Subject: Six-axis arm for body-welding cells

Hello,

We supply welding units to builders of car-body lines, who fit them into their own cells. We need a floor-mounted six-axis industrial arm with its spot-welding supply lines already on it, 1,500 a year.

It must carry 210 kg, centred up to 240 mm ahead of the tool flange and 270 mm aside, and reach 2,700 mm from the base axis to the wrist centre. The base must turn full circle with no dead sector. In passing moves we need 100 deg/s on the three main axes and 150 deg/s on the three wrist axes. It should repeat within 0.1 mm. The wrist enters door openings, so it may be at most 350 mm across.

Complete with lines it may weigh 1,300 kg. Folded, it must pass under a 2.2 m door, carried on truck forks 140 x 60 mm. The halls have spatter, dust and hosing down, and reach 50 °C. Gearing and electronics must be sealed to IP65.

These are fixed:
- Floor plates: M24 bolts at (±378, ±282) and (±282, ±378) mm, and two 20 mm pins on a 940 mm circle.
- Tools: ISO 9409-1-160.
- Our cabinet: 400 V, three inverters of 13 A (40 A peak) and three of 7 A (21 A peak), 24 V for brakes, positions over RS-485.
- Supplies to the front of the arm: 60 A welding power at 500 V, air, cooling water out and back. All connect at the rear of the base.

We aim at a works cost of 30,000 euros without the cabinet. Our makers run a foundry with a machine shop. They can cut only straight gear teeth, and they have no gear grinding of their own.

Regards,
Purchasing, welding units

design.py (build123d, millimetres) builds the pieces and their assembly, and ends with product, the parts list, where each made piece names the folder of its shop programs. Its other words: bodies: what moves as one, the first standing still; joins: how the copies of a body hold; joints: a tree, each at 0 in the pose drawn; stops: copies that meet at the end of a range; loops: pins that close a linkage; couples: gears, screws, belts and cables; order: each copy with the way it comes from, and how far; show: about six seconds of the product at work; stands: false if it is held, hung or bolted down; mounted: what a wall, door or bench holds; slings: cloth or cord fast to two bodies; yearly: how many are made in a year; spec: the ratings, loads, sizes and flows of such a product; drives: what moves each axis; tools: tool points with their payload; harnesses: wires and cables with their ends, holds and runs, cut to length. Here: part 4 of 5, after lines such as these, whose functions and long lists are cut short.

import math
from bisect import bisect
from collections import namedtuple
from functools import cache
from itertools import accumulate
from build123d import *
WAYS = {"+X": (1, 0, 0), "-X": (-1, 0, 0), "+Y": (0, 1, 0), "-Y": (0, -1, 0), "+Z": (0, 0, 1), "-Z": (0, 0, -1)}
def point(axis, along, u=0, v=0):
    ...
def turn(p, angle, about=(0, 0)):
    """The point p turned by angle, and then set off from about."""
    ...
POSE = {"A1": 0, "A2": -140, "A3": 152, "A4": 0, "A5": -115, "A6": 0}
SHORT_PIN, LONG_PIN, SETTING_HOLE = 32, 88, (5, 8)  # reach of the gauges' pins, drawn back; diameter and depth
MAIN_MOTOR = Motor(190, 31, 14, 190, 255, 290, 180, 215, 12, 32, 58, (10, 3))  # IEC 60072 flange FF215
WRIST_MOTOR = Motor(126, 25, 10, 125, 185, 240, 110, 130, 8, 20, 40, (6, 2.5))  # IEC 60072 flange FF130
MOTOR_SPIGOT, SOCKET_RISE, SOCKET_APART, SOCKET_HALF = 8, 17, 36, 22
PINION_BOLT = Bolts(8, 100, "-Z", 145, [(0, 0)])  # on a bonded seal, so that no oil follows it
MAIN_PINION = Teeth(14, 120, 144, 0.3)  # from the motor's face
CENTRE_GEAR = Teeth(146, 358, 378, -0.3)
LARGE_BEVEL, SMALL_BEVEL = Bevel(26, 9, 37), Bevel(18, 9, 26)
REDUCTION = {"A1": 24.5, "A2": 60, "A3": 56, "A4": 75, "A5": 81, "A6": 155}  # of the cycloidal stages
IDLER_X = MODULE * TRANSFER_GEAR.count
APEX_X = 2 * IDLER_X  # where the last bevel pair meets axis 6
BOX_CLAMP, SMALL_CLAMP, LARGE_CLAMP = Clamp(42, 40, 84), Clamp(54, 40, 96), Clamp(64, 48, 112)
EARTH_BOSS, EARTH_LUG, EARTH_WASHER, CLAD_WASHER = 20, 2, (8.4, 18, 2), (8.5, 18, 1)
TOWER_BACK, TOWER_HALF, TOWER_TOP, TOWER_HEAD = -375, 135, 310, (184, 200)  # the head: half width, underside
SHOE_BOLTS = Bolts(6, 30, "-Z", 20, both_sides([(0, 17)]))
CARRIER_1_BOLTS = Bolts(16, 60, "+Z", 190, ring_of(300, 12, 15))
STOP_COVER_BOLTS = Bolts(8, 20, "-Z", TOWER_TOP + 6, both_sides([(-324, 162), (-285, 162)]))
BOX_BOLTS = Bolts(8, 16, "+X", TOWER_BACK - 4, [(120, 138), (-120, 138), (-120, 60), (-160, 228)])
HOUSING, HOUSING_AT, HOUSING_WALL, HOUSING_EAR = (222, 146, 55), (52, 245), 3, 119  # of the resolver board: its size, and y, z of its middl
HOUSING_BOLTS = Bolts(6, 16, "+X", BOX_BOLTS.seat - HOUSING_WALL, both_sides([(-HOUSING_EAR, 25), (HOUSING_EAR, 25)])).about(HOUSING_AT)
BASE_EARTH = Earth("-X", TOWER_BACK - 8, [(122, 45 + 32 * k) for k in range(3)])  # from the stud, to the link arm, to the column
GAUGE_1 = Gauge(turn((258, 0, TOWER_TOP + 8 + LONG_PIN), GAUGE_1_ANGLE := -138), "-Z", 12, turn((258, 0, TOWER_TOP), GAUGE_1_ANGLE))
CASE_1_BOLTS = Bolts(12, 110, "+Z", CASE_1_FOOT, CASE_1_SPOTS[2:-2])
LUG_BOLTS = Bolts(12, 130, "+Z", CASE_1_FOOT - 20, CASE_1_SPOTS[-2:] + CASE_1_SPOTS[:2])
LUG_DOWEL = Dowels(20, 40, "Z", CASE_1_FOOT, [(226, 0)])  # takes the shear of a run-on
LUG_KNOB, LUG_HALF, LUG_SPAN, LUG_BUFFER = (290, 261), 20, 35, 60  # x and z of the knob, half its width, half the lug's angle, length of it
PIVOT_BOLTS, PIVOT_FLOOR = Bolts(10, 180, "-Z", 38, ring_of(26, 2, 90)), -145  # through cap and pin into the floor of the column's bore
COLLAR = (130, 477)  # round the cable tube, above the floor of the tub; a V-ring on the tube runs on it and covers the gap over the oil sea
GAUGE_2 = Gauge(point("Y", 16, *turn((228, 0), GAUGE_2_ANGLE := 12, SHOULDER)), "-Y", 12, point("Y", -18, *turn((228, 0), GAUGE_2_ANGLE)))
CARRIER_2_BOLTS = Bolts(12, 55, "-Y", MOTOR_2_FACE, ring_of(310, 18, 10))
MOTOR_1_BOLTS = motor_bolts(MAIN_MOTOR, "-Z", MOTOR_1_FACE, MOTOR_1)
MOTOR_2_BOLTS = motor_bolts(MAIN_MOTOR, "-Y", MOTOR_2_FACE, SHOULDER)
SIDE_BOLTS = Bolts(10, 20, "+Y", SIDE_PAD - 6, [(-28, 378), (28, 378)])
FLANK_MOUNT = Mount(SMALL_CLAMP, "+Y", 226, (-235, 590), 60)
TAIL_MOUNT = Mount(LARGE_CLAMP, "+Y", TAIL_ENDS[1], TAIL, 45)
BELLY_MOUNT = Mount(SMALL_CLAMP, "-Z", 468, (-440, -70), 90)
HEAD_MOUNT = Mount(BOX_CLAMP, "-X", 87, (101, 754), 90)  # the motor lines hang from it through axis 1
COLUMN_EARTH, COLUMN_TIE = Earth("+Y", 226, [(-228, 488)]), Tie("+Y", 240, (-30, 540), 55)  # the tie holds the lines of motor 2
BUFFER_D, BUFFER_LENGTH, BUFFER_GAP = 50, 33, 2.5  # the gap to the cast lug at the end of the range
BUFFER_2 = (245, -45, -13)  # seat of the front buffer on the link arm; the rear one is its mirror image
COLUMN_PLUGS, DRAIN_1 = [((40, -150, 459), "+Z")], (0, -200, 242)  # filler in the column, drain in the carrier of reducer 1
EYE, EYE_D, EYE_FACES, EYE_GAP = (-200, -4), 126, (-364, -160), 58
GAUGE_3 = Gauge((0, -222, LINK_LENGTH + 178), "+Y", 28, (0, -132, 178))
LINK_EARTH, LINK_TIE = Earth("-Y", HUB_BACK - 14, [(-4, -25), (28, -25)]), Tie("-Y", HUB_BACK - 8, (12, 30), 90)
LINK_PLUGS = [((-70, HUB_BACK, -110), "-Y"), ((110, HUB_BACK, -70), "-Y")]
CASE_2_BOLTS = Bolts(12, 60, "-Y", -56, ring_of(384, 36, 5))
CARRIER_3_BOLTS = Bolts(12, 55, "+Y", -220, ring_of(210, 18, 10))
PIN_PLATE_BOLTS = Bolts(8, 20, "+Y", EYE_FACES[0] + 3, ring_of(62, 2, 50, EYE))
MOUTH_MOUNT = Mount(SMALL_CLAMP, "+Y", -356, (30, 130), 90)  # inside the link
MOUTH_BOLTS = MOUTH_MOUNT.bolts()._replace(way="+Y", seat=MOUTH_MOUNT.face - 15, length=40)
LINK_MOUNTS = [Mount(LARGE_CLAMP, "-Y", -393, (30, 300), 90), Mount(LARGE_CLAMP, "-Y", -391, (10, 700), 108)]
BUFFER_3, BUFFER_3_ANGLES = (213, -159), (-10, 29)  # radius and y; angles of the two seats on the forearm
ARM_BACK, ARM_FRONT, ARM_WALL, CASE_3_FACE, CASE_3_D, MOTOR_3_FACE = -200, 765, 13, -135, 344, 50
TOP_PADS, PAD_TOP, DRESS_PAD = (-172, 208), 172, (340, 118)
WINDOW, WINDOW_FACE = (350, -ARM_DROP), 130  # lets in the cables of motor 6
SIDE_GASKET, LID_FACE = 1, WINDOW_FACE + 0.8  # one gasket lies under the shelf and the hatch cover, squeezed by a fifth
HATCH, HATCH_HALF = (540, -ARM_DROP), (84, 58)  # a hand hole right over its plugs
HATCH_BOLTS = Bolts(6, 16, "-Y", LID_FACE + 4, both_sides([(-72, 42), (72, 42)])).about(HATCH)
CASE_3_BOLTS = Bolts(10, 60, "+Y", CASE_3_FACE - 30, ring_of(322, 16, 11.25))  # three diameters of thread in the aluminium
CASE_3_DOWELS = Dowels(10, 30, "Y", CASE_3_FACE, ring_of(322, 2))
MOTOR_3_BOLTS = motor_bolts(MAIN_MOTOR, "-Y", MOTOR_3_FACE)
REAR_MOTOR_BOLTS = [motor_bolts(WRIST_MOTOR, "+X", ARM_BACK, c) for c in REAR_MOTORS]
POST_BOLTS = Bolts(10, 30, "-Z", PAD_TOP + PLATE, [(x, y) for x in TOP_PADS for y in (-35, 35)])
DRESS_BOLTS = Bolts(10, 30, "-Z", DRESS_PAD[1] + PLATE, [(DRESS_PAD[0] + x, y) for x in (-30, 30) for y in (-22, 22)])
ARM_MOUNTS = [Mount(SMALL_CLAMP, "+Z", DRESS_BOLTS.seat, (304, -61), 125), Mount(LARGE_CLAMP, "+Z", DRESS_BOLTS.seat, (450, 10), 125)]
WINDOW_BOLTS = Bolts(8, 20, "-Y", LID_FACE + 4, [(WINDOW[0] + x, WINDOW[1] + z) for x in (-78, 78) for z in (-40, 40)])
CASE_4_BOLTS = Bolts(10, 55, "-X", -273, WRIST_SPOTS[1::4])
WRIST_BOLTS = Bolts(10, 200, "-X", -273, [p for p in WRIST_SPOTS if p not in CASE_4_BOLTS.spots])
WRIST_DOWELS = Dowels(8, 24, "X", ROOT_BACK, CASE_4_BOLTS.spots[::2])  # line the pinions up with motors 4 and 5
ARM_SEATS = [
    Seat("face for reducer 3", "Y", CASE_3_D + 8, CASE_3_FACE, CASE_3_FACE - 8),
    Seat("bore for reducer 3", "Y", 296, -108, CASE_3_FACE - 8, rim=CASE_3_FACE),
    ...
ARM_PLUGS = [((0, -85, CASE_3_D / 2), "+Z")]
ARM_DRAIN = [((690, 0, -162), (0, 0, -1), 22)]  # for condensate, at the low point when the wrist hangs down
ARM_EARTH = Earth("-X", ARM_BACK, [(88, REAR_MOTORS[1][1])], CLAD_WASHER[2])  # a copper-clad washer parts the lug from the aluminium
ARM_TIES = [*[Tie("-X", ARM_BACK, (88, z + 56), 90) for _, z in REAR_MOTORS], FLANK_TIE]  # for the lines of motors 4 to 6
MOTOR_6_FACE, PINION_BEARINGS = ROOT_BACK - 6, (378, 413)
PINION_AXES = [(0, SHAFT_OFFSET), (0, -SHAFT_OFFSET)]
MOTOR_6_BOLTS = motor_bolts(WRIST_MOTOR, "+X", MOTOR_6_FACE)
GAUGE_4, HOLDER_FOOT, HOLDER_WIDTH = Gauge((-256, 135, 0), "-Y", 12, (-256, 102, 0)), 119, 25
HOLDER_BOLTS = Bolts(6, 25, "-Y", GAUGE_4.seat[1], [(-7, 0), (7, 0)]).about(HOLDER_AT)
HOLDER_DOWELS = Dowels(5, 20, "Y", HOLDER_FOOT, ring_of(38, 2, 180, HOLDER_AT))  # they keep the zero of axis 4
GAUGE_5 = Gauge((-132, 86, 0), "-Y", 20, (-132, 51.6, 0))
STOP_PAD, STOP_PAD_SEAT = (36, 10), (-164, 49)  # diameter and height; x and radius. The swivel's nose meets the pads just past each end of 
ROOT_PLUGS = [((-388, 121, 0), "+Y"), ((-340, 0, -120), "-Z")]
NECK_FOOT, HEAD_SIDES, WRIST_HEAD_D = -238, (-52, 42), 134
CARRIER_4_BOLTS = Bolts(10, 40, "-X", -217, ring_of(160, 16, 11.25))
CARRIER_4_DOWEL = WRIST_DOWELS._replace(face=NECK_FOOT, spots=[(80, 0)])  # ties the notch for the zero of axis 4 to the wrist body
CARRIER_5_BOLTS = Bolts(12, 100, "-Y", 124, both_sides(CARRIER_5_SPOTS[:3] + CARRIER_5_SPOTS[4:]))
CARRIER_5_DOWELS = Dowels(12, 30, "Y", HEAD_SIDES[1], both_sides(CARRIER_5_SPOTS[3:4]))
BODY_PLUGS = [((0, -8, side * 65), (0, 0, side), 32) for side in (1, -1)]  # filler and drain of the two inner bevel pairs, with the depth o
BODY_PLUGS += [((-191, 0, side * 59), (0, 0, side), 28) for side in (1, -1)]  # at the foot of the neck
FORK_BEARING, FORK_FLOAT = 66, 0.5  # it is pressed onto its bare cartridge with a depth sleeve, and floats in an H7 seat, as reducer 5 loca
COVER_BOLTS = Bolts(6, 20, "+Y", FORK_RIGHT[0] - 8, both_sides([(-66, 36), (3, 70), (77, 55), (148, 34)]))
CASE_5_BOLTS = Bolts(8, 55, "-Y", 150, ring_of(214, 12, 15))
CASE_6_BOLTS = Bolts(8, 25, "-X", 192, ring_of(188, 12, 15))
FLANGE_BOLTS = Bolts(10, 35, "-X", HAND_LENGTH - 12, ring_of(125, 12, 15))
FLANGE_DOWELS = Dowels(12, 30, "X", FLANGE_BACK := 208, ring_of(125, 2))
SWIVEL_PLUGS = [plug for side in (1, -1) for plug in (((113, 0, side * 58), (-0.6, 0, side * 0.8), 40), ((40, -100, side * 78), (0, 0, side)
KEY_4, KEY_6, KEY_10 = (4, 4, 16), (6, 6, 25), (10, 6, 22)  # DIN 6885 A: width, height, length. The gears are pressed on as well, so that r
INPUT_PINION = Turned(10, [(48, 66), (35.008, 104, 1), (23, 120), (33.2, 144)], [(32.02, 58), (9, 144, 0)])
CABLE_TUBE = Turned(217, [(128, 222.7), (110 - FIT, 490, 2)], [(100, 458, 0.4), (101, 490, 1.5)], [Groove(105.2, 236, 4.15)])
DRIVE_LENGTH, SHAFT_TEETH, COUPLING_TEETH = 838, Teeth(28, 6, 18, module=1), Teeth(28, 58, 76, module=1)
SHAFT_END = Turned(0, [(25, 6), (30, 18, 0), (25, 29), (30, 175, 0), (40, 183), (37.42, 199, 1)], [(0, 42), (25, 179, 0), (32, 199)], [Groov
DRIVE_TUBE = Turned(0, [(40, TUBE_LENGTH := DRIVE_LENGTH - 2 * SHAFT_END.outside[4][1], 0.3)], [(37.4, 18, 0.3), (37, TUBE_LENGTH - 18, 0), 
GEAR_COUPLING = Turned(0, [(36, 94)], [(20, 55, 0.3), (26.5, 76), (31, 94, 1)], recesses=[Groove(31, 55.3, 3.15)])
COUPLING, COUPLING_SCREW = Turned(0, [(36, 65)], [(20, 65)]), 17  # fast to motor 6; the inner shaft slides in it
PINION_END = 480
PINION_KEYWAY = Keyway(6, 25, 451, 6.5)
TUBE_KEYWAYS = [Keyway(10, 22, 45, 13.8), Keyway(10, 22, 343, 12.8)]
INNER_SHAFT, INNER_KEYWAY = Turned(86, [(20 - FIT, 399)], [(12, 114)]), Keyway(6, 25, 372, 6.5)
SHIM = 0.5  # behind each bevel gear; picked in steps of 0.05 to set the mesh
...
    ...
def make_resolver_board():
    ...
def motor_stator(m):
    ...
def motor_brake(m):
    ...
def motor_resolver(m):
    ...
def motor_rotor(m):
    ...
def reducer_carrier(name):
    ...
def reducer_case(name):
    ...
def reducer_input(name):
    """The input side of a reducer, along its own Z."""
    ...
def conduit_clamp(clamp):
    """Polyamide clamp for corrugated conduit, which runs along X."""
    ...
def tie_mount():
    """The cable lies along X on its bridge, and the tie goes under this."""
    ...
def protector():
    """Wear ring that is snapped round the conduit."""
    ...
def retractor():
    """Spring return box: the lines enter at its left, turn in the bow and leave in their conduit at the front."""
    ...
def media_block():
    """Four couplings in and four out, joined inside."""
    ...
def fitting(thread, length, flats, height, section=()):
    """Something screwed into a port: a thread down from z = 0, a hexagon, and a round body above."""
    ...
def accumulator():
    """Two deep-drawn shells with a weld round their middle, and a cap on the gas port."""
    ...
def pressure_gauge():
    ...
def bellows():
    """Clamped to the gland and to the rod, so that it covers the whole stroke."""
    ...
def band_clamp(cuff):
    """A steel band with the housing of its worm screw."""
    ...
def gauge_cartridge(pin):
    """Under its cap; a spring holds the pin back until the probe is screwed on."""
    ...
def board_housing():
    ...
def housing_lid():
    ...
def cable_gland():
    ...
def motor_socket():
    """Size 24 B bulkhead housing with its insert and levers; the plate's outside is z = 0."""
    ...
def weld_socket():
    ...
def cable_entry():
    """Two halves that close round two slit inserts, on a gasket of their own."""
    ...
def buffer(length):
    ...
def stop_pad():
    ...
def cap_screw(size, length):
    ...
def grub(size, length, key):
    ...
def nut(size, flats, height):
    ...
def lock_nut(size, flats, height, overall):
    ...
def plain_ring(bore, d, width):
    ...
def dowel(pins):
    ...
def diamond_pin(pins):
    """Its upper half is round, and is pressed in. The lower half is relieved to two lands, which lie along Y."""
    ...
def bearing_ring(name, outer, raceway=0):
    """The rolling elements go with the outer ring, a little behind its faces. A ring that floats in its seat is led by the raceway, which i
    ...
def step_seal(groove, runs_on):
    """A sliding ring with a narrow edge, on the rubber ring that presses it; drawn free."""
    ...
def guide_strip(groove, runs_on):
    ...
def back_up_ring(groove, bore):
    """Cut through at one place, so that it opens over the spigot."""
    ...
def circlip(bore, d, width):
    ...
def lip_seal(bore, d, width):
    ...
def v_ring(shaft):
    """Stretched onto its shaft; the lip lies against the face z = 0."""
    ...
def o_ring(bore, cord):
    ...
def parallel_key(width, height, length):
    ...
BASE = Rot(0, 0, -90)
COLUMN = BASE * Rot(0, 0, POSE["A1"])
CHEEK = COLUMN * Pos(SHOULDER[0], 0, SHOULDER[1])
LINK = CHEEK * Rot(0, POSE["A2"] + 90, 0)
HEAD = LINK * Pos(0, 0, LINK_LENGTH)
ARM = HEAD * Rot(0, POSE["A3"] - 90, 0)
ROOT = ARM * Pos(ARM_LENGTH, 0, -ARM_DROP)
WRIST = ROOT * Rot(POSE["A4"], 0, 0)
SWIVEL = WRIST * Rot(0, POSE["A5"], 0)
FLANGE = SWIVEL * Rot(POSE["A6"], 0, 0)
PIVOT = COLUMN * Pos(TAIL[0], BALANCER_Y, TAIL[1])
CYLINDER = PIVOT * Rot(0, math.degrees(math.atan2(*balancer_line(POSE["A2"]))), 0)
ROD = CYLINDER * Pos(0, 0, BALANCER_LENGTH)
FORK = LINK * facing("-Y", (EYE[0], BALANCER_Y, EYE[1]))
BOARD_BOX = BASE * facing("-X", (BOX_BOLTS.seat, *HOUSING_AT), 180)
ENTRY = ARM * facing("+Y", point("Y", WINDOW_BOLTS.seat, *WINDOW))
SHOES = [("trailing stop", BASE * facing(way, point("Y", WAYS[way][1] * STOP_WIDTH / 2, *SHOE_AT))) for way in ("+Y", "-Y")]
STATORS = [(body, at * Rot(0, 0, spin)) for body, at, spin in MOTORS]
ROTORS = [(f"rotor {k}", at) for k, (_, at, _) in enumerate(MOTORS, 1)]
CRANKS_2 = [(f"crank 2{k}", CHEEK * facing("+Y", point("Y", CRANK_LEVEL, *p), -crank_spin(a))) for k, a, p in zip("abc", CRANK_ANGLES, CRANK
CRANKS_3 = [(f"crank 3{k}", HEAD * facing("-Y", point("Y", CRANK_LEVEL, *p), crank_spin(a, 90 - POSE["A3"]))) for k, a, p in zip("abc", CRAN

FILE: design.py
# wrist shafts: Z points away from the wrist centre or the bevels' apex, and the keys lie on X
PINIONS = [(f"rotor {k}", ROOT * facing("-X", (0, *c), spin)) for k, c, spin in zip((4, 5), PINION_AXES, (90, -90))]
COUPLINGS = [*[(body, at * Pos(0, 0, PINION_END - 35)) for body, at in PINIONS], *[(body, at * Pos(0, 0, 5)) for body, at in ROTORS[3:]]]
LONG_SHAFTS = [(body, at * Pos(0, 0, GEAR_COUPLING.inside[0][1])) for body, at in COUPLINGS[:2]]
SHAFT_ENDS = [(body, at * end) for body, at in LONG_SHAFTS for end in (Location(), Pos(0, 0, DRIVE_LENGTH) * Rot(180, 0, 0))]
CORE = WRIST * facing("-X")
INPUT_5 = WRIST * facing("+Y", spin=180 / LARGE_BEVEL.count)
IDLER = SWIVEL * facing("-Y", (IDLER_X, 0, 0))
BEVELS = [("rotor 6", CORE), ("cross shaft", SWIVEL * facing("-Y", spin=(CROSS_SPIN := POSE["A5"] + 180 / SMALL_BEVEL.count))),
          ("front shaft", SWIVEL * facing("-Y", (APEX_X, 0, 0), CROSS_SPIN)), ("input 6", SWIVEL * facing("+X", (APEX_X, 0, 0), 180 / SMALL_BEVEL.count - CROSS_SPIN))]
CARTRIDGES = [("wrist", WRIST * facing("-Y")), ("swivel", SWIVEL * facing("-Y", (APEX_X, 0, 0)))]
SMALL_MOUNTS = [("column", COLUMN, FLANK_MOUNT), ("column", COLUMN, BELLY_MOUNT), ("column", COLUMN, SIDE_MOUNTS[0]), ("arm", ARM, ARM_MOUNTS[0])]
LARGE_MOUNTS = [("base", BASE, BOX_MOUNTS[1]), ("column", COLUMN, TAIL_MOUNT), ("column", COLUMN, SIDE_MOUNTS[1]), *[("link", LINK, m) for m in LINK_MOUNTS], ("arm", ARM, ARM_MOUNTS[1])]
TIES = [("column", COLUMN, COLUMN_TIE), ("link", LINK, LINK_TIE), *[("arm", ARM, tie) for tie in ARM_TIES]]
EARTHS = [("base", BASE, BASE_EARTH), ("column", COLUMN, COLUMN_EARTH), ("link", LINK, LINK_EARTH), ("arm", ARM, ARM_EARTH)]


def clamp_place(frame, mount):
    axis = mount.up[1]
    return frame * Location(Plane(point(axis, mount.face, *mount.centre), point(axis, 0, *turn((1, 0), mount.angle)), WAYS[mount.up]))


def on(body, frame, *places):
    return [(body, frame * place) for place in places or [Location()]]


def along(shafts, *levels, x=0, body=None):
    """Places along the Z of each shaft; on the shaft's body, unless another is named."""
    return [(body or own, at * Pos(x, 0, z)) for own, at in shafts for z in levels]


def ports(body, frame, spots):
    return on(body, frame, *[Location(Plane(at, z_dir=WAYS.get(out, out))) for at, out, *_ in spots])


def gauges(*sets):
    return [(body, frame * facing(gauge.way, gauge.seat) * Rot(180, 0, 0)) for body, frame, gauge in sets]


SCREWS = {  # class 12.9, set with threadlocker unless they have a lock nut or a spring washer
    "Carrier 1 screw": [("base", BASE, CARRIER_1_BOLTS)], "Stop cover screw": [("base", BASE, STOP_COVER_BOLTS)], "Box screw": [("base", BASE, BOX_BOLTS)],
    "Plate screw": [("base", BASE, PLATE_BOLTS)], "Hood screw": [("base", BASE, HOOD_BOLTS)], "Socket screw": [("base", BASE, SOCKET_BOLTS), ("base", BASE, WELD_BOLTS)],
    "Board screw": [("base", BOARD_BOX, BOARD_BOLTS)], "Lid screw": [("base", BOARD_BOX, LID_BOLTS)], "Housing screw": [("base", BASE, HOUSING_BOLTS)], "Panel screw": [("base", BASE, PANEL_BOLTS)],
    "Guard screw": [("base", BASE, GUARD_BOLTS)], "Earth screw": [(body, frame, earth.bolts()) for body, frame, earth in EARTHS], "Mount screw": [(body, frame, tie.bolts()) for body, frame, tie in TIES],
    "Shoe screw": [(*shoe, SHOE_BOLTS) for shoe in SHOES], "Stay screw": [(*stator, STAY_BOLTS[side]) for stator, side in zip(STATORS[:3], PLUG_SIDES)], "Entry screw": [("arm", ENTRY, ENTRY_BOLTS)],
    "Hatch screw": [("arm", ARM, HATCH_BOLTS)], "Holder screw": [("arm", ROOT, HOLDER_BOLTS)],
    "Case 1 screw": [("column", COLUMN, CASE_1_BOLTS)], "Lug screw": [("column", COLUMN, LUG_BOLTS)], "Carrier 2 screw": [("column", CHEEK, CARRIER_2_BOLTS)],
    "Bracket screw": [("column", COLUMN, SIDE_BOLTS)], "Pivot screw": [("column", PIVOT * facing("-Y"), PIVOT_BOLTS)],
    "Main motor screw": [("column", COLUMN, MOTOR_1_BOLTS), ("column", COLUMN, MOTOR_2_BOLTS), ("arm", ARM, MOTOR_3_BOLTS)],
    "Pinion screw": [(*rotor, PINION_BOLT) for rotor in ROTORS[:3]], "Gland screw": [("cylinder", CYLINDER, GLAND_BOLTS)],
    "Case 2 screw": [("link", LINK, CASE_2_BOLTS)], "Carrier 3 screw": [("link", HEAD, CARRIER_3_BOLTS)], "Pin plate screw": [("link", LINK, PIN_PLATE_BOLTS)], "Link clamp screw": [("link", LINK, MOUTH_BOLTS)],
    "Case 3 screw": [("arm", ARM, CASE_3_BOLTS)], "Wrist motor screw": [*[("arm", ARM, b) for b in REAR_MOTOR_BOLTS], ("arm", ROOT, MOTOR_6_BOLTS)],
    "Post screw": [("arm", ARM, POST_BOLTS), ("arm", ARM, DRESS_BOLTS)], "Shelf screw": [("arm", ARM, WINDOW_BOLTS)], "Block screw": [("arm", ARM, BLOCK_BOLTS)],
    "Retractor screw": [("arm", ARM, RETRACTOR_BOLTS)], "Wrist screw": [("arm", ROOT, WRIST_BOLTS)], "Case 4 screw": [("arm", ROOT, CASE_4_BOLTS)],
    "Carrier 4 screw": [("wrist", WRIST, CARRIER_4_BOLTS)], "Carrier 5 screw": [("wrist", WRIST, CARRIER_5_BOLTS)], "Cartridge screw": [(*c, CARTRIDGE_HOLES) for c in CARTRIDGES],
    "Case 5 screw": [("swivel", SWIVEL, CASE_5_BOLTS)], "Case 6 screw": [("swivel", SWIVEL, CASE_6_BOLTS)], "Cover screw": [("swivel", SWIVEL, COVER_BOLTS)],
    "Flange screw": [("flange", FLANGE, FLANGE_BOLTS)], "Box clamp screw": [("base", BASE, mount.studs(BOX_TRAY.thickness)) for mount in BOX_MOUNTS],
    "Side clamp screw": [("column", COLUMN, mount.studs(SIDE_BRACKET.thickness)._replace(length=30)) for mount in SIDE_MOUNTS],
    "Clamp screw": [(body, frame, mount.bolts()) for body, frame, mount in [*SMALL_MOUNTS, *LARGE_MOUNTS, ("column", COLUMN, HEAD_MOUNT)] if mount not in BOX_MOUNTS + SIDE_MOUNTS]}


def screw_places(sets):
    return [(body, frame * Location(Plane(at, z_dir=-Vector(WAYS[bolts.way])))) for body, frame, bolts in sets for at in bolts.at(bolts.seat)]


def keyed(shafts, *keyways):
    return [(body, at * Pos(k.floor, 0, k.start)) for body, at in shafts for k in keyways]


def case_ring(body, frame, name):
    unit = REDUCERS[name]
    return on(body, frame, facing("+" + unit.axis, point(unit.axis, unit.ring[1])))


PLACES = {  # the body and the place of each copy
    "Base": on("base", BASE),
    "Cable tube": on("base", BASE),
    "Trailing stop": on("trailing stop", BASE, facing("-Y")),
    "Stop cover": on("base", BASE, Pos(0, 0, TOWER_TOP)),
    "Stop lug": on("column", COLUMN),
    "Column": on("column", COLUMN),
    "Link arm": on("link", LINK),
    "Forearm": on("arm", ARM),
    "Wrist root": on("arm", ROOT),
    "Wrist body": on("wrist", WRIST),
    "Swivel housing": on("swivel", SWIVEL),
    "Wrist cover": on("swivel", SWIVEL),
    "Reducer cap": on("swivel", SWIVEL, facing("+Y")),
    "Tool flange": on("flange", FLANGE, facing("+X")),
    "Input pinion": ROTORS[:3],
    "Drive tube": along(LONG_SHAFTS, (DRIVE_LENGTH - TUBE_LENGTH) / 2),
    "Shaft end": SHAFT_ENDS,
    "Coupling": COUPLINGS[4:],
    "Pinion shaft 4": PINIONS[:1],
    "Pinion shaft 5": PINIONS[1:],
    "Pinion sleeve": along([PINIONS[0], ("sleeve 5", PINIONS[1][1])], PINION_BEARINGS[0] + 12.05),
    "Gear wheel 4": on("input 4", CORE),
    "Gear wheel 5": on("tube", CORE),
    "Tube shaft": on("tube", CORE),
    "Inner shaft": BEVELS[:1],
    "Inner sleeve": on("sleeve 6", CORE),
    "Bevel gear": on("tube", CORE) + on("input 5", INPUT_5),
    "Bevel shaft": BEVELS,
    "Bearing cartridge": CARTRIDGES,
    "Cartridge sleeve": along(BEVELS[1:3], 39.05),
    "Transfer gear": BEVELS[1:3],
    "Idler gear": on("idler", IDLER, Rot(0, 0, -CROSS_SPIN)),
    "Idler pin": on("swivel", IDLER),
    "Cylinder barrel": on("cylinder", CYLINDER),
    "Manifold": on("cylinder", CYLINDER),
    "Rear eye": on("cylinder", CYLINDER, facing("-Y")),
    "Gland": on("cylinder", CYLINDER),
    "Piston": on("rod", ROD),
    "Piston rod": on("rod", ROD),
    "Rod eye": on("rod", ROD, facing("-Y")),
    "Pivot pin": on("column", PIVOT, facing("-Y")),
    "Pivot cap": on("column", PIVOT, facing("-Y")),
    "Rod pin": on("link", LINK, facing("+Y", point("Y", EYE_FACES[0] + 8, *EYE))),
    "Eye spacer": along([("link", FORK)], -27.6, 19.1),
    "Pin plate": on("link", LINK, facing("-Y", point("Y", EYE_FACES[0] + 8, *EYE), 50)),
    "Box tray": on("base", BASE),
    "Media plate": on("base", BASE),
    "Box hood": on("base", BASE, Pos(HOOD_MIDDLE, 0, 0) * Rot(0, 0, -90)),
    "Box gasket": on("base", BASE, *[Pos(x, 0, BOX_LIP + 2) for x in BOX_LIPS]),
    "Side bracket": on("column", COLUMN, Rot(0, 0, -90)),
    "Retractor post": on("arm", ARM, *[Pos(x, 0, 0) * Rot(0, 0, 90) for x in TOP_PADS]),
    "Media shelf": on("arm", ARM, Pos(WINDOW[0], 0, 0) * Rot(0, 0, 90)),
    "Dress plate": on("arm", ARM, Pos(0, 0, DRESS_PAD[1])),
    "Resolver board": on("base", BOARD_BOX, Pos(BOARD_AT)),
    "Gear coupling": COUPLINGS[:4],
    "Tube liner": on("base", BASE),
    "Hatch cover": on("arm", ARM, facing("+Y", point("Y", LID_FACE, *HATCH))),
    "Gauge holder": on("arm", ROOT),
    "Supply panel": on("base", BASE, facing("+X", (PANEL_FACE, 0, 0))),
    "Splash guard": on("base", BASE, Pos(GUARD_X, PANEL[0], 0) * Rot(0, 0, 90)),
    "Stop shoe": SHOES,
    "Cable stay": [(body, at * facing(side, (0, 0, STAY_LEVEL))) for (body, at), side in zip(STATORS[:3], PLUG_SIDES)],
    "Side gasket": on("arm", ARM, facing("-Y", (0, WINDOW_FACE + SIDE_GASKET, 0))),
    "Main motor stator": STATORS[:3],
    "Main motor brake": STATORS[:3],
    "Main motor resolver": STATORS[:3],
    "Main motor rotor": ROTORS[:3],
    "Wrist motor stator": STATORS[3:],
    "Wrist motor brake": STATORS[3:],
    "Wrist motor resolver": STATORS[3:],
    "Wrist motor rotor": ROTORS[3:],
    "Reducer 1 carrier": on("base", BASE),
    "Reducer 1 case": on("column", COLUMN),
    "Reducer 1 centre gear": on("centre gear", COLUMN, Rot(0, 0, 180 / CENTRE_GEAR.count)),
    "Reducer 2 carrier": on("column", CHEEK),
    "Reducer 2 case": on("link", LINK),
    "Reducer 2 crank": CRANKS_2,
    "Reducer 3 carrier": on("link", HEAD),
    "Reducer 3 case": on("arm", ARM),
    "Reducer 3 crank": CRANKS_3,
    "Reducer 4 carrier": on("wrist", WRIST),
    "Reducer 4 case": on("arm", ROOT),
    "Reducer 4 input": on("input 4", CORE),
    "Reducer 5 carrier": on("wrist", WRIST),
    "Reducer 5 case": on("swivel", SWIVEL),
    "Reducer 5 input": on("input 5", INPUT_5),
    "Reducer 6 carrier": on("flange", FLANGE),
    "Reducer 6 case": on("swivel", SWIVEL),
    "Reducer 6 input": BEVELS[3:],
    "Pinion bearing inner": along(PINIONS, *PINION_BEARINGS),
    "Pinion bearing outer": along(PINIONS, *PINION_BEARINGS, body="arm"),
    "Front bearing inner": along([("tube", CORE)], 68),
    "Front bearing outer": along([("wrist", CORE)], 68),
    "Rear bearing inner": along([("tube", CORE)], 211),
    "Rear bearing outer": along([("wrist", CORE)], 211),
    "Core bearing inner": along(BEVELS[:1], 43),
    "Core bearing outer": along([("tube", CORE)], 43),
    "Needle bearing inner": along(BEVELS[:1], 30),
    "Needle bearing outer": along([("tube", CORE)], 30),
    "Support bearing inner": along(ROTORS[:1], INPUT_PINION.outside[0][1]),
    "Support bearing outer": along(ROTORS[:1], INPUT_PINION.outside[0][1], body="column"),
    "Cartridge bearing inner": along(BEVELS[1:3], 30, 77),
    "Cartridge bearing outer": along(CARTRIDGES, 30, 77),
    "Idler bearing inner": along([("swivel", IDLER)], 94),
    "Idler bearing outer": along([("idler", IDLER)], 94),
    "Fork bearing inner": along(CARTRIDGES[:1], FORK_BEARING),
    "Fork bearing outer": along(CARTRIDGES[:1], FORK_BEARING, body="swivel"),
    "Pivot bearing inner": along([("column", PIVOT * facing("-Y"))], -20),
    "Pivot bearing outer": along([("cylinder", PIVOT * facing("-Y"))], -20),
    "Eye bearing inner": along([("link", FORK)], -19),
    "Eye bearing outer": along([("rod", FORK)], -19),
    "Shaft key": keyed(PINIONS, PINION_KEYWAY) + keyed(BEVELS[:1], INNER_KEYWAY),
    "Tube key": keyed([("tube", CORE)], *TUBE_KEYWAYS) + keyed([("input 5", INPUT_5)], INPUT_5_KEYWAY),
    "Bevel key": keyed(BEVELS, BEVEL_KEYWAY),
    "Small shim": along(BEVELS, BEVEL_SHAFT.outside[0][1]),
    "Large shim": along([("tube", CORE), ("input 5", INPUT_5)], BEVEL_HUB.outside[0][1]),
    "Circlip 12": along(BEVELS[1:], 106.05) + along([("swivel", IDLER)], 104.05),
    "Circlip 20": along(PINIONS, 425.05),
    "Circlip 32": along([("tube", CORE)], 366.02),
    "Circlip 35": along([("tube", CORE)], 232.02),
    "Circlip 50": along([("input 4", CORE)], 334.05),
    "Bore circlip 42": along(PINIONS, PINION_BEARINGS[0] - 1.8, body="arm"),
    "Bore circlip 80": along([("cylinder", PIVOT * facing("-Y"))], 20.05),
    "Wave spring": along([("link", FORK)], -EYE_GAP / 2, EYE_GAP / 2 - 1.4),
    "Shaft spring": along(LONG_SHAFTS, DRIVE_LENGTH),
    "Tube seal": on("column", COLUMN, facing("-Z", (0, 0, 443))),
    "V-ring": on("base", BASE, Pos(0, 0, COLLAR[1])),
    "Pinion seal": on("arm", ARM, facing("-Y", (0, SEAL_3_FLOOR, 0))),
    "Shaft seal": on("arm", ROOT, *[facing("+X", (MOTOR_6_FACE + 1, *c)) for c in PINION_AXES]),
    "Fork seal": on("swivel", SWIVEL, facing("-Y", (0, -60, 0))),
    "Tube ring": on("base", BASE, Pos(0, 0, 238.07)),
    "Reducer 1 ring": case_ring("column", COLUMN, "A1"),
    "Reducer 2 ring": case_ring("link", LINK, "A2"),
    "Reducer 3 ring": case_ring("arm", ARM, "A3"),
    "Reducer 5 ring": case_ring("swivel", SWIVEL, "A5"),
    "Reducer 6 ring": case_ring("swivel", SWIVEL, "A6"),
    "Carrier 2 ring": on("column", CHEEK, facing("+Y", (0, SPIGOT_RINGS["A2"][1], 0))),
    "Carrier 4 ring": on("wrist", WRIST, facing("+X", (SPIGOT_RINGS["A4"][1], 0, 0))),
    "Carrier 5 ring": on("wrist", WRIST, facing("+Y", (0, HEAD_SIDES[1] + 1, 0))),
    "Carrier 6 ring": on("flange", FLANGE, facing("+X", (SPIGOT_RINGS["A6"][1], 0, 0))),

    "Cap ring": on("swivel", SWIVEL, facing("+Y", (0, CAP_RING[1], 0))),
    "Stem ring": along([("rod", ROD)], STEM_GROOVE.start + STEM_GROOVE.width / 2),
    "Coupling ring": along(SHAFT_ENDS, SHAFT_END.grooves[0].start + SHAFT_END.grooves[0].width / 2),
    "Bonded seal": along(ROTORS[:3], MAIN_PINION.end),
    "Main motor ring": along(STATORS[:3], MOTOR_SPIGOT / 2),
    "Wrist motor ring": along(STATORS[3:], MOTOR_SPIGOT / 2),
    "Gland ring": along([("cylinder", CYLINDER)], GLAND_GROOVE.start + (GLAND_GROOVE.width - BACK_UP) / 2),
    "Gland back-up ring": along([("cylinder", CYLINDER)], GLAND_GROOVE.start + GLAND_GROOVE.width - BACK_UP),
    "Rod ring": along([("cylinder", CYLINDER)], *[groove.start for groove in GLAND.recesses[1:3]]),
    "Piston ring": along([("rod", ROD)], PISTON.grooves[0].start),
    "Rod wiper": along([("cylinder", CYLINDER)], GLAND.recesses[3].start),
    "Rod guide strip": along([("cylinder", CYLINDER)], GLAND.recesses[0].start),
    "Piston guide strip": along([("rod", ROD)], PISTON.grooves[1].start),
    "Oil plug": ports("column", COLUMN, COLUMN_PLUGS) + ports("base", BASE, [(DRAIN_1, "-Y")]) + ports("link", LINK, LINK_PLUGS) + ports("arm", ARM, ARM_PLUGS) + ports("arm", ROOT, ROOT_PLUGS) + ports("swivel", SWIVEL * facing("+Y"), CAP_PLUGS),
    "Small oil plug": ports("wrist", WRIST, BODY_PLUGS) + ports("swivel", SWIVEL, SWIVEL_PLUGS) + ports("arm", ARM, ARM_DRAIN),
    "Gauge cartridge": gauges(("column", COLUMN, GAUGE_2), ("arm", ROOT, GAUGE_4), ("swivel", SWIVEL, GAUGE_5)),
    "Long gauge cartridge": gauges(("column", COLUMN, GAUGE_1), ("link", LINK, GAUGE_3)),
    "Buffer": on("link", LINK, *[facing("-Z", (side * BUFFER_2[0], *BUFFER_2[1:])) for side in (1, -1)]) + on("arm", ARM, *[Rot(0, -a, 0) * facing(way, (*BUFFER_3, 0)) for a, way in zip(BUFFER_3_ANGLES, ("-Z", "+Z"))]),
    "Lug buffer": on("column", COLUMN, *[facing(way, (LUG_KNOB[0], side * LUG_HALF, LUG_KNOB[1])) for way, side in (("+Y", 1), ("-Y", -1))]),
    "Stop pad": on("wrist", WRIST, *[facing(way, (STOP_PAD_SEAT[0], 0, side * STOP_PAD_SEAT[1])) for way, side in (("+Z", 1), ("-Z", -1))]),
    "Accumulator": on("cylinder", CYLINDER, *[facing("-Z", (side * ACCUMULATOR_OFFSET, 0, MANIFOLD_ENDS[0])) for side in (1, -1)]),
    "Pressure gauge": on("cylinder", CYLINDER, facing("-Y", (-PORT_OFFSET, PORT_SIDE, OIL_LEVEL))),
    "Filling valve": on("cylinder", CYLINDER, facing("-Y", (PORT_OFFSET, PORT_SIDE, OIL_LEVEL))),
    "Rupture plug": on("cylinder", CYLINDER, facing("+X", (PORT_END, 0, OIL_LEVEL)), facing("-X", (-PORT_END, 0, OIL_LEVEL))),
    "Bellows": on("rod", CYLINDER),
    "Gland band": along([("cylinder", CYLINDER)], CUFFS[0][1] + 2),
    "Rod band": along([("rod", ROD)], CUFFS[1][1] + 3),
    "Breather": on("cylinder", CYLINDER * facing("-Y"), facing("+X", BREATHER)),
    "Lock screw": on("rod", ROD, facing("+X", (24, 0, PISTON_LOCK)), facing("-Y", (0, -24, EYE_LOCK))),
    "Coupling screw": [(body, at * facing("-X", (-18, 0, COUPLING_SCREW))) for body, at in COUPLINGS],
    "Box clamp": [("base", clamp_place(BASE, BOX_MOUNTS[0])), ("column", clamp_place(COLUMN, HEAD_MOUNT))],
    "Small clamp": [(body, clamp_place(*where)) for body, *where in SMALL_MOUNTS],
    "Link clamp": [("link", clamp_place(LINK, MOUTH_MOUNT))],
    "Large clamp": [(body, clamp_place(*where)) for body, *where in LARGE_MOUNTS],
    "Tie mount": [(body, clamp_place(*where)) for body, *where in TIES],
    "Protector": on("arm", COLUMN, *[Location(Plane(b, z_dir=Vector(c) - Vector(a))) for a, b, c in zip(GUN_WAY, GUN_WAY[1:], GUN_WAY[2:])]),
    "Retractor": on("arm", ARM),
    "Media block": on("arm", ARM, Pos(*MEDIA_BLOCK, SHELF_TOP)),
    "Cable entry": on("arm", ENTRY),
    "Motor socket": on("base", BASE, facing("-X", (BOX_BACK, *MOTOR_SOCKET))),
    "Weld socket": on("base", BASE, facing("-X", (PANEL_FACE, *WELD_SOCKET))),
    "Data socket": on("base", BASE, facing("-X", (BOX_BACK, *DATA_SOCKET))),
    "Coupler": on("base", BASE, *[facing("-X", (PANEL_FACE, *p)) for p in COUPLERS]),
    "Blanking plug": on("base", BASE, *[facing("-X", (x, *p)) for x, p in zip((BOX_BACK, PANEL_FACE), SPARE_PORTS)]),
    "Panel nut": on("base", BASE, *[facing("+X", (x + 4, *p)) for x, spots in ((BOX_BACK, [DATA_SOCKET, SPARE_PORTS[0]]), (PANEL_FACE, [SPARE_PORTS[1], *COUPLERS])) for p in spots]),
    "Earth stud": on("base", BASE, facing("+X", (BOX_BACK + 4 + EARTH_LUG + EARTH_WASHER[2], *EARTH_STUD))),
    "Earth nut": on("base", BASE, *[facing("-X", (BOX_BACK - x, *EARTH_STUD)) for x in (0, 6.8)]),
    "Earth washer": along(screw_places(SCREWS["Earth screw"]), -EARTH_WASHER[2]) + on("base", BASE, facing("+X", (BOX_BACK + 4 + EARTH_LUG, *EARTH_STUD))),
    "Clad washer": on("arm", ARM, *[facing(ARM_EARTH.up, p) for p in ARM_EARTH.bolts().at(ARM_BACK)]),
    "Clamp nut": [(body, frame * place) for body, frame, mounts in (("base", BASE, BOX_MOUNTS), ("column", COLUMN, SIDE_MOUNTS), ("link", LINK, [MOUTH_MOUNT])) for mount in mounts for place in mount.nuts()],
    "Plate nut": on("base", BASE, *[facing("+X", p) for p in PLATE_BOLTS.at(BOX_BACK + 8)]),
    "Hood spacer": on("base", BASE, *[Pos(p) for p in HOOD_BOLTS.at(BOX_LIP + 2)]),
    "Board housing": on("base", BOARD_BOX),
    "Housing lid": on("base", BOARD_BOX),
    "Cable gland": on("base", BOARD_BOX, *[facing("-Y", (x, -HOUSING[1] / 2, GLAND_LEVEL), 90) for x in BOARD_SOCKETS]),
    "Lug dowel": on("column", COLUMN, *LUG_DOWEL.places()),
    "Case 3 dowel": on("arm", ARM, *CASE_3_DOWELS.places()),
    "Wrist dowel": on("arm", ROOT, *WRIST_DOWELS.places()) + on("wrist", WRIST, *CARRIER_4_DOWEL.places()),
    "Carrier dowel": on("wrist", WRIST, *CARRIER_5_DOWELS.places()) + on("flange", FLANGE, *FLANGE_DOWELS.places()),
    "Holder dowel": on("arm", ROOT, HOLDER_DOWELS.places("-")[1]),
    "Holder diamond pin": on("arm", ROOT, HOLDER_DOWELS.places("-")[0]),
    **{name: screw_places(sets) for name, sets in SCREWS.items()}}


def copies(name, piece):
    return [place * piece for _, place in PLACES[name]]


def screws(name):
    return copies(name, cap_screw(*SCREWS[name][0][2][:2]))


if __name__ == "__main__":
    assembly = Compound(children=[
        *copies("Base", make_base()),  # Base
        *copies("Cable tube", make_cable_tube()),  # Cable tube
        *copies("Trailing stop", make_trailing_stop()),  # Trailing stop
        *copies("Stop cover", make_stop_cover()),  # Stop cover
        *copies("Stop lug", make_stop_lug()),  # Stop lug
        *copies("Column", make_column()),  # Column
        *copies("Link arm", make_link_arm()),  # Link arm
        *copies("Forearm", make_forearm()),  # Forearm
        *copies("Wrist root", make_wrist_root()),  # Wrist root
        *copies("Wrist body", make_wrist_body()),  # Wrist body
        *copies("Swivel housing", make_swivel_housing()),  # Swivel housing
        *copies("Wrist cover", make_wrist_cover()),  # Wrist cover
        *copies("Reducer cap", make_reducer_cap()),  # Reducer cap
        *copies("Tool flange", make_tool_flange()),  # Tool flange
        *copies("Input pinion", make_input_pinion()),  # Input pinion
        *copies("Drive tube", make_drive_tube()),  # Drive tube
        *copies("Shaft end", make_shaft_end()),  # Shaft end
        *copies("Coupling", make_coupling()),  # Coupling
        *copies("Pinion shaft 4", make_pinion_shaft_4()),  # Pinion shaft 4
        *copies("Pinion shaft 5", make_pinion_shaft_5()),  # Pinion shaft 5
        *copies("Pinion sleeve", make_pinion_sleeve()),  # Pinion sleeve
        *copies("Gear wheel 4", make_gear_wheel_4()),  # Gear wheel 4
        *copies("Gear wheel 5", make_gear_wheel_5()),  # Gear wheel 5
        *copies("Tube shaft", make_tube_shaft()),  # Tube shaft
        *copies("Inner shaft", make_inner_shaft()),  # Inner shaft
        *copies("Inner sleeve", make_inner_sleeve()),  # Inner sleeve
        *copies("Bevel gear", make_bevel_gear()),  # Bevel gear
        *copies("Bevel shaft", make_bevel_shaft()),  # Bevel shaft
        *copies("Bearing cartridge", make_bearing_cartridge()),  # Bearing cartridge
        *copies("Cartridge sleeve", make_cartridge_sleeve()),  # Cartridge sleeve
        *copies("Transfer gear", make_transfer_gear()),  # Transfer gear
        *copies("Idler gear", make_idler_gear()),  # Idler gear
        *copies("Idler pin", make_idler_pin()),  # Idler pin
        *copies("Cylinder barrel", make_cylinder_barrel()),  # Cylinder barrel
        *copies("Manifold", make_manifold()),  # Manifold
        *copies("Rear eye", make_rear_eye()),  # Rear eye
        *copies("Gland", make_gland()),  # Gland
        *copies("Piston", make_piston()),  # Piston
        *copies("Piston rod", make_piston_rod()),  # Piston rod
        *copies("Rod eye", make_rod_eye()),  # Rod eye
        *copies("Pivot pin", make_pivot_pin()),  # Pivot pin
        *copies("Pivot cap", make_pivot_cap()),  # Pivot cap
        *copies("Rod pin", make_rod_pin()),  # Rod pin
        *copies("Eye spacer", make_eye_spacer()),  # Eye spacer
        *copies("Pin plate", make_pin_plate()),  # Pin plate
        *copies("Box tray", make_box_tray()),  # Box tray
        *copies("Media plate", make_media_plate()),  # Media plate
        *copies("Box hood", make_box_hood()),  # Box hood
        *copies("Box gasket", make_box_gasket()),  # Box gasket
        *copies("Side bracket", make_side_bracket()),  # Side bracket
        *copies("Retractor post", make_retractor_post()),  # Retractor post
        *copies("Media shelf", make_media_shelf()),  # Media shelf
        *copies("Dress plate", make_dress_plate()),  # Dress plate
        *copies("Resolver board", make_resolver_board()),  # Resolver board
        *copies("Gear coupling", make_gear_coupling()),  # Gear coupling
        *copies("Tube liner", make_tube_liner()),  # Tube liner
        *copies("Hatch cover", make_hatch_cover()),  # Hatch cover
        *copies("Gauge holder", make_gauge_holder()),  # Gauge holder
        *copies("Supply panel", make_supply_panel()),  # Supply panel
        *copies("Splash guard", make_splash_guard()),  # Splash guard
        *copies("Stop shoe", make_stop_shoe()),  # Stop shoe
        *copies("Cable stay", make_cable_stay()),  # Cable stay
        *copies("Side gasket", make_side_gasket()),  # Side gasket
        *copies("Main motor stator", motor_stator(MAIN_MOTOR)),  # Main motor stator
        *copies("Main motor brake", motor_brake(MAIN_MOTOR)),  # Main motor brake
        *copies("Main motor resolver", motor_resolver(MAIN_MOTOR)),  # Main motor resolver
        *copies("Main motor rotor", motor_rotor(MAIN_MOTOR)),  # Main motor rotor
        *copies("Wrist motor stator", motor_stator(WRIST_MOTOR)),  # Wrist motor stator
        *copies("Wrist motor brake", motor_brake(WRIST_MOTOR)),  # Wrist motor brake
        *copies("Wrist motor resolver", motor_resolver(WRIST_MOTOR)),  # Wrist motor resolver
        *copies("Wrist motor rotor", motor_rotor(WRIST_MOTOR)),  # Wrist motor rotor
        *copies("Reducer 1 carrier", reducer_carrier("A1")),  # Reducer 1 carrier
        *copies("Reducer 1 case", reducer_case("A1")),  # Reducer 1 case
        *copies("Reducer 1 centre gear", reducer_input("A1")),  # Reducer 1 centre gear
        *copies("Reducer 2 carrier", reducer_carrier("A2")),  # Reducer 2 carrier
        *copies("Reducer 2 case", reducer_case("A2")),  # Reducer 2 case
        *copies("Reducer 2 crank", reducer_input("A2")),  # Reducer 2 crank
        *copies("Reducer 3 carrier", reducer_carrier("A3")),  # Reducer 3 carrier
        *copies("Reducer 3 case", reducer_case("A3")),  # Reducer 3 case
        *copies("Reducer 3 crank", reducer_input("A2")),  # Reducer 3 crank
        *copies("Reducer 4 carrier", reducer_carrier("A4")),  # Reducer 4 carrier
        *copies("Reducer 4 case", reducer_case("A4")),  # Reducer 4 case
        *copies("Reducer 4 input", reducer_input("A4")),  # Reducer 4 input
        *copies("Reducer 5 carrier", reducer_carrier("A5")),  # Reducer 5 carrier
        *copies("Reducer 5 case", reducer_case("A5")),  # Reducer 5 case
        *copies("Reducer 5 input", reducer_input("A5")),  # Reducer 5 input
        *copies("Reducer 6 carrier", reducer_carrier("A6")),  # Reducer 6 carrier
        *copies("Reducer 6 case", reducer_case("A6")),  # Reducer 6 case
        *copies("Reducer 6 input", reducer_input("A6")),  # Reducer 6 input
        *copies("Pinion bearing inner", bearing_ring("6004", False)),  # Pinion bearing inner
        *copies("Pinion bearing outer", bearing_ring("6004", True)),  # Pinion bearing outer
        *copies("Front bearing inner", bearing_ring("6207", False)),  # Front bearing inner
        *copies("Front bearing outer", bearing_ring("6207", True)),  # Front bearing outer
        *copies("Rear bearing inner", bearing_ring("6307", False)),  # Rear bearing inner
        *copies("Rear bearing outer", bearing_ring("6307", True)),  # Rear bearing outer
        *copies("Core bearing inner", bearing_ring("6802", False)),  # Core bearing inner
        *copies("Core bearing outer", bearing_ring("6802", True)),  # Core bearing outer
        *copies("Needle bearing inner", bearing_ring("4902", False)),  # Needle bearing inner
        *copies("Needle bearing outer", bearing_ring("4902", True)),  # Needle bearing outer
        *copies("Support bearing inner", bearing_ring("6307", False, 2.5)),  # Support bearing inner
        *copies("Support bearing outer", bearing_ring("6307", True, 2.5)),  # Support bearing outer
        *copies("Cartridge bearing inner", bearing_ring("6002", False)),  # Cartridge bearing inner
        *copies("Cartridge bearing outer", bearing_ring("6002", True)),  # Cartridge bearing outer
        *copies("Idler bearing inner", bearing_ring("6201", False)),  # Idler bearing inner
        *copies("Idler bearing outer", bearing_ring("6201", True)),  # Idler bearing outer
        *copies("Fork bearing inner", bearing_ring("61816", False, 1)),  # Fork bearing inner
        *copies("Fork bearing outer", bearing_ring("61816", True, 1)),  # Fork bearing outer
        *copies("Pivot bearing inner", bearing_ring("5010", False)),  # Pivot bearing inner
        *copies("Pivot bearing outer", bearing_ring("5010", True)),  # Pivot bearing outer
        *copies("Eye bearing inner", bearing_ring("5008", False)),  # Eye bearing inner
        *copies("Eye bearing outer", bearing_ring("5008", True)),  # Eye bearing outer
        *copies("Shaft key", parallel_key(*KEY_6)),  # Shaft key
        *copies("Tube key", parallel_key(*KEY_10)),  # Tube key
        *copies("Bevel key", parallel_key(*KEY_4)),  # Bevel key
        *copies("Small shim", plain_ring(15.05, 21, SHIM)),  # Small shim
        *copies("Large shim", plain_ring(35.1, 45, SHIM)),  # Large shim
        *copies("Circlip 12", circlip(11.5, 15.5, 1)),  # Circlip 12
        *copies("Circlip 20", circlip(19, 24.2, 1.15)),  # Circlip 20
        *copies("Circlip 32", circlip(30.3, 37.5, 1.45)),  # Circlip 32
        *copies("Circlip 35", circlip(33, 41, 1.45)),  # Circlip 35
        *copies("Circlip 50", circlip(47, 57, 2)),  # Circlip 50
        *copies("Bore circlip 42", circlip(36.5, 44.5, 1.75)),  # Bore circlip 42
        *copies("Bore circlip 80", circlip(70, 83.5, 2.5)),  # Bore circlip 80
        *copies("Wave spring", plain_ring(40.4, 49, 1.4)),  # Wave spring
        *copies("Shaft spring", plain_ring(20.5, 26, 2)),  # Shaft spring
        *copies("Tube seal", lip_seal(110, 130, 12)),  # Tube seal
        *copies("V-ring", v_ring(CABLE_TUBE.outside[1][0])),  # V-ring
        *copies("Pinion seal", lip_seal(35, 52, 7)),  # Pinion seal
        *copies("Shaft seal", lip_seal(20, 32, 7)),  # Shaft seal
        *copies("Fork seal", lip_seal(80, 95, 5)),  # Fork seal
        *copies("Tube ring", o_ring(105, 3)),  # Tube ring
        *copies("Reducer 1 ring", o_ring(406, 2.5)),  # Reducer 1 ring
        *copies("Reducer 2 ring", o_ring(346, 2.5)),  # Reducer 2 ring
        *copies("Reducer 3 ring", o_ring(292, 2.5)),  # Reducer 3 ring
        *copies("Reducer 5 ring", o_ring(186, 2.5)),  # Reducer 5 ring
        *copies("Reducer 6 ring", o_ring(156, 2.5)),  # Reducer 6 ring
        *copies("Carrier 2 ring", o_ring(176, 2.5)),  # Carrier 2 ring
        *copies("Carrier 4 ring", o_ring(76, 2.5)),  # Carrier 4 ring
        *copies("Carrier 5 ring", o_ring(FACE_RING_5 - 2, 2.5)),  # Carrier 5 ring
        *copies("Carrier 6 ring", o_ring(56, 2.5)),  # Carrier 6 ring
        *copies("Cap ring", o_ring(166, 2.5)),  # Cap ring
        *copies("Stem ring", o_ring(21, 3)),  # Stem ring
        *copies("Coupling ring", o_ring(27, 2.5)),  # Coupling ring
        *copies("Bonded seal", plain_ring(8.7, 14, 1)),  # Bonded seal
        *copies("Main motor ring", o_ring(176, 2.5)),  # Main motor ring
        *copies("Wrist motor ring", o_ring(106, 2.5)),  # Wrist motor ring
        *copies("Gland ring", o_ring(58, 3)),  # Gland ring
        *copies("Gland back-up ring", back_up_ring(GLAND_GROOVE, BARREL.inside[1][0])),  # Gland back-up ring
        *copies("Rod ring", step_seal(GLAND.recesses[1], ROD_D)),  # Rod ring
        *copies("Piston ring", step_seal(PISTON.grooves[0], 60)),  # Piston ring
        *copies("Rod wiper", step_seal(GLAND.recesses[3], ROD_D)),  # Rod wiper
        *copies("Rod guide strip", guide_strip(GLAND.recesses[0], ROD_D)),  # Rod guide strip
        *copies("Piston guide strip", guide_strip(PISTON.grooves[1], 60)),  # Piston guide strip
        *copies("Oil plug", grub(16, 10, 8)),  # Oil plug
        *copies("Small oil plug", grub(10, 8, 5)),  # Small oil plug
        *copies("Gauge cartridge", gauge_cartridge(SHORT_PIN)),  # Gauge cartridge
        *copies("Long gauge cartridge", gauge_cartridge(LONG_PIN)),  # Long gauge cartridge
        *copies("Buffer", buffer(BUFFER_LENGTH)),  # Buffer
        *copies("Lug buffer", buffer(LUG_BUFFER)),  # Lug buffer
        *copies("Stop pad", stop_pad()),  # Stop pad
        *copies("Accumulator", accumulator()),  # Accumulator
        *copies("Pressure gauge", pressure_gauge()),  # Pressure gauge
        *copies("Filling valve", fitting(14, 12, 19, 8, [(7, 8), (7, 16), (10, 16), (10, 36, 2), (0, 36)])),  # Filling valve
        *copies("Rupture plug", fitting(12, 12, 17, 9)),  # Rupture plug
        *copies("Bellows", bellows()),  # Bellows
        *copies("Gland band", band_clamp(CUFFS[0])),  # Gland band
        *copies("Rod band", band_clamp(CUFFS[1])),  # Rod band
        *copies("Breather", fitting(6, 8, 10, 5, [(4, 5), (4, 16), (8, 16), (8, 28, 2), (0, 28)])),  # Breather
        *copies("Lock screw", grub(6, 12, 3)),  # Lock screw
        *copies("Coupling screw", grub(6, 8, 3)),  # Coupling screw
        *copies("Box clamp", conduit_clamp(BOX_CLAMP)),  # Box clamp
        *copies("Small clamp", conduit_clamp(SMALL_CLAMP)),  # Small clamp
        *copies("Link clamp", conduit_clamp(SMALL_CLAMP)),  # Link clamp
        *copies("Large clamp", conduit_clamp(LARGE_CLAMP)),  # Large clamp
        *copies("Tie mount", tie_mount()),  # Tie mount
        *copies("Protector", protector()),  # Protector
        *copies("Retractor", retractor()),  # Retractor
        *copies("Media block", media_block()),  # Media block
        *copies("Cable entry", cable_entry()),  # Cable entry
        *copies("Motor socket", motor_socket()),  # Motor socket
        *copies("Weld socket", weld_socket()),  # Weld socket
        *copies("Data socket", fitting(20, 16, 25, 4, [(11.5, 4), (11.5, 26), (10, 26), (10, 12), (0, 12)])),  # Data socket
        *copies("Coupler", fitting(20, COUPLER_THREAD, 27, 8, [(11, 8), (11, 18), (14, 18), (14, 42, 1), (7, 42), (7, 20), (0, 20)])),  # Coupler
        *copies("Blanking plug", fitting(20, 12, 24, 4, [(11, 4), (11, 7, 2), (0, 7)])),  # Blanking plug
        *copies("Panel nut", nut(20, 26, 6)),  # Panel nut
        *copies("Earth stud", cap_screw(8, 30)),  # Earth stud
        *copies("Earth nut", nut(8, 13, 6.8)),  # Earth nut
        *copies("Earth washer", plain_ring(*EARTH_WASHER)),  # Earth washer
        *copies("Clad washer", plain_ring(*CLAD_WASHER)),  # Clad washer
        *copies("Clamp nut", lock_nut(8, 13, 6.8, 9.2)),  # Clamp nut
        *copies("Plate nut", lock_nut(6, 10, 5.2, 7)),  # Plate nut
        *copies("Hood spacer", plain_ring(*HOOD_SPACER)),  # Hood spacer
        *copies("Board housing", board_housing()),  # Board housing
        *copies("Housing lid", housing_lid()),  # Housing lid
        *copies("Cable gland", cable_gland()),  # Cable gland
        *copies("Lug dowel", dowel(LUG_DOWEL)),  # Lug dowel
        *copies("Case 3 dowel", diamond_pin(CASE_3_DOWELS)),  # Case 3 dowel
        *copies("Wrist dowel", diamond_pin(WRIST_DOWELS)),  # Wrist dowel
        *copies("Carrier dowel", diamond_pin(CARRIER_5_DOWELS)),  # Carrier dowel
        *copies("Holder dowel", dowel(HOLDER_DOWELS)),  # Holder dowel
        *copies("Holder diamond pin", diamond_pin(HOLDER_DOWELS)),  # Holder diamond pin
        *screws("Carrier 1 screw"),  # Carrier 1 screw
        *screws("Stop cover screw"),  # Stop cover screw
        *screws("Box screw"),  # Box screw
        *screws("Plate screw"),  # Plate screw
        *screws("Hood screw"),  # Hood screw
        *screws("Socket screw"),  # Socket screw
        *screws("Board screw"),  # Board screw
        *screws("Lid screw"),  # Lid screw
        *screws("Housing screw"),  # Housing screw
        *screws("Panel screw"),  # Panel screw
        *screws("Guard screw"),  # Guard screw
        *screws("Earth screw"),  # Earth screw
        *screws("Mount screw"),  # Mount screw
        *screws("Shoe screw"),  # Shoe screw
        *screws("Stay screw"),  # Stay screw
        *screws("Entry screw"),  # Entry screw
        *screws("Hatch screw"),  # Hatch screw
        *screws("Holder screw"),  # Holder screw
        *screws("Case 1 screw"),  # Case 1 screw
        *screws("Lug screw"),  # Lug screw
        *screws("Carrier 2 screw"),  # Carrier 2 screw
        *screws("Bracket screw"),  # Bracket screw
        *screws("Pivot screw"),  # Pivot screw
        *screws("Main motor screw"),  # Main motor screw
        *screws("Pinion screw"),  # Pinion screw
        *screws("Gland screw"),  # Gland screw
        *screws("Case 2 screw"),  # Case 2 screw
        *screws("Carrier 3 screw"),  # Carrier 3 screw
        *screws("Pin plate screw"),  # Pin plate screw
        *screws("Link clamp screw"),  # Link clamp screw
        *screws("Case 3 screw"),  # Case 3 screw
        *screws("Wrist motor screw"),  # Wrist motor screw
        *screws("Post screw"),  # Post screw
        *screws("Shelf screw"),  # Shelf screw
        *screws("Block screw"),  # Block screw
        *screws("Retractor screw"),  # Retractor screw
        *screws("Wrist screw"),  # Wrist screw
        *screws("Case 4 screw"),  # Case 4 screw
        *screws("Carrier 4 screw"),  # Carrier 4 screw
        *screws("Carrier 5 screw"),  # Carrier 5 screw
        *screws("Cartridge screw"),  # Cartridge screw
        *screws("Case 5 screw"),  # Case 5 screw
        *screws("Case 6 screw"),  # Case 6 screw
        *screws("Cover screw"),  # Cover screw
        *screws("Flange screw"),  # Flange screw
        *screws("Box clamp screw"),  # Box clamp screw
        *screws("Side clamp screw"),  # Side clamp screw
        *screws("Clamp screw"),  # Clamp screw
    ])

# ================================================================ what the pieces are
IRON, ALLOY, SHEET, STEEL = "ductile iron", "aluminium A356", "mild steel S235", "structural steel S355"  # forearm and wrist root go out for temper T6 before they are machined
GEAR_STEEL, SHAFT_STEEL, TOUGH, FREE_CUTTING = "case-hardening steel 16MnCr5", "steel C45", "alloy steel 42CrMo4", "free-cutting steel 11SMnPb30"
ORANGE, BASE_GREY, PLATE_GREY, BLACK = "#ee6c12 paint", "#2c2c30 paint", "#8b90a0 paint", "#1c1c1e paint"
MAIN_SERVO = "AC servo motor 5.5 kW, 27 N m (80 peak) to 1950 rpm, field-weakened to 5500 rpm, 400 V 13 A, with shaft seal, 24 V brake and resolver"
WRIST_SERVO = "AC servo motor 2.8 kW, 8 N m (24 peak) to 3300 rpm, field-weakened to 7000 rpm, 400 V 7 A, with shaft seal, 24 V brake and resolver"
ENCLOSURE = "die-cast enclosure 222x146x55 IP66 with flanges, supplied tapped"
CLIP = dict(finish="blackened steel", material="spring steel", flexible=True)
SEAL = dict(finish="black rubber", material="rubber NBR")
FAST_SEAL = dict(finish="black rubber", material="rubber FKM")
STRIP = dict(finish="#6b5a3c plastic", material="PTFE", flexible=True)


def made(name, material, finish, **more):
    return name, dict(folder=name.lower().replace(" ", "_"), material=material, finish=finish, **more)


def bought(name, sold_as, finish=None, grams=None, **more):
    return name, {key: value for key, value in dict(bought=sold_as, finish=finish, grams=grams, **more).items() if value}


def reducer_name(axis):
    return f"cycloidal reducer {REDUCTION[f'A{axis}']}:1 with main bearings and oil seal"


def thread(d, pitch, start, end, male=True):
    return {"male": male, "d": d, "pitch": pitch, "from": [0, 0, start], "to": [0, 0, end]}


def threads_of(holes):
    return [{"male": False, "d": h.tap, "pitch": h.pitch, "from": list(h.at), "to": list(Vector(h.at) + Vector(h.way) * h.tap_depth)} for h in holes if h.tap]


PIECES = dict([
    made("Base", IRON, BASE_GREY),
    made("Cable tube", SHAFT_STEEL, "zinc steel"),
    made("Trailing stop", STEEL, "zinc steel"),
    made("Stop cover", SHEET, BASE_GREY),
    made("Stop lug", IRON, ORANGE),
    made("Column", IRON, ORANGE),
    made("Link arm", IRON, ORANGE),
    made("Forearm", ALLOY, ORANGE),
    made("Wrist root", ALLOY, ORANGE),
    made("Wrist body", IRON, ORANGE),
    made("Swivel housing", IRON, ORANGE),
    made("Wrist cover", ALLOY, ORANGE),
    made("Reducer cap", "aluminium 6061-T6", ORANGE),
    made("Tool flange", TOUGH, "steel"),
    made("Input pinion", GEAR_STEEL, "steel"),
    made("Drive tube", STEEL, "steel"),
    made("Shaft end", GEAR_STEEL, "steel"),
    made("Coupling", SHAFT_STEEL, "steel"),
    made("Pinion shaft 4", GEAR_STEEL, "steel"),
    made("Pinion shaft 5", GEAR_STEEL, "steel"),
    made("Pinion sleeve", FREE_CUTTING, "steel"),
    made("Gear wheel 4", GEAR_STEEL, "steel"),
    made("Gear wheel 5", GEAR_STEEL, "steel"),
    made("Tube shaft", TOUGH, "steel"),
    made("Inner shaft", SHAFT_STEEL, "steel"),
    made("Inner sleeve", FREE_CUTTING, "steel"),
    made("Bevel gear", GEAR_STEEL, "steel"),
    made("Bevel shaft", GEAR_STEEL, "steel"),
    made("Bearing cartridge", SHAFT_STEEL, "steel"),
    made("Cartridge sleeve", FREE_CUTTING, "steel"),
    made("Transfer gear", GEAR_STEEL, "steel"),
    made("Idler gear", GEAR_STEEL, "steel"),
    made("Idler pin", TOUGH, "steel"),
    made("Cylinder barrel", STEEL, BLACK),
    made("Manifold", "cast steel", BLACK),
    made("Rear eye", STEEL, BLACK),
    made("Gland", IRON, BLACK),
    made("Piston", IRON, "cast iron", threads=[thread(*ROD_THREAD, PISTON_BACK, PISTON.inside[0][1], male=False), *threads_of(PISTON_HOLES)]),
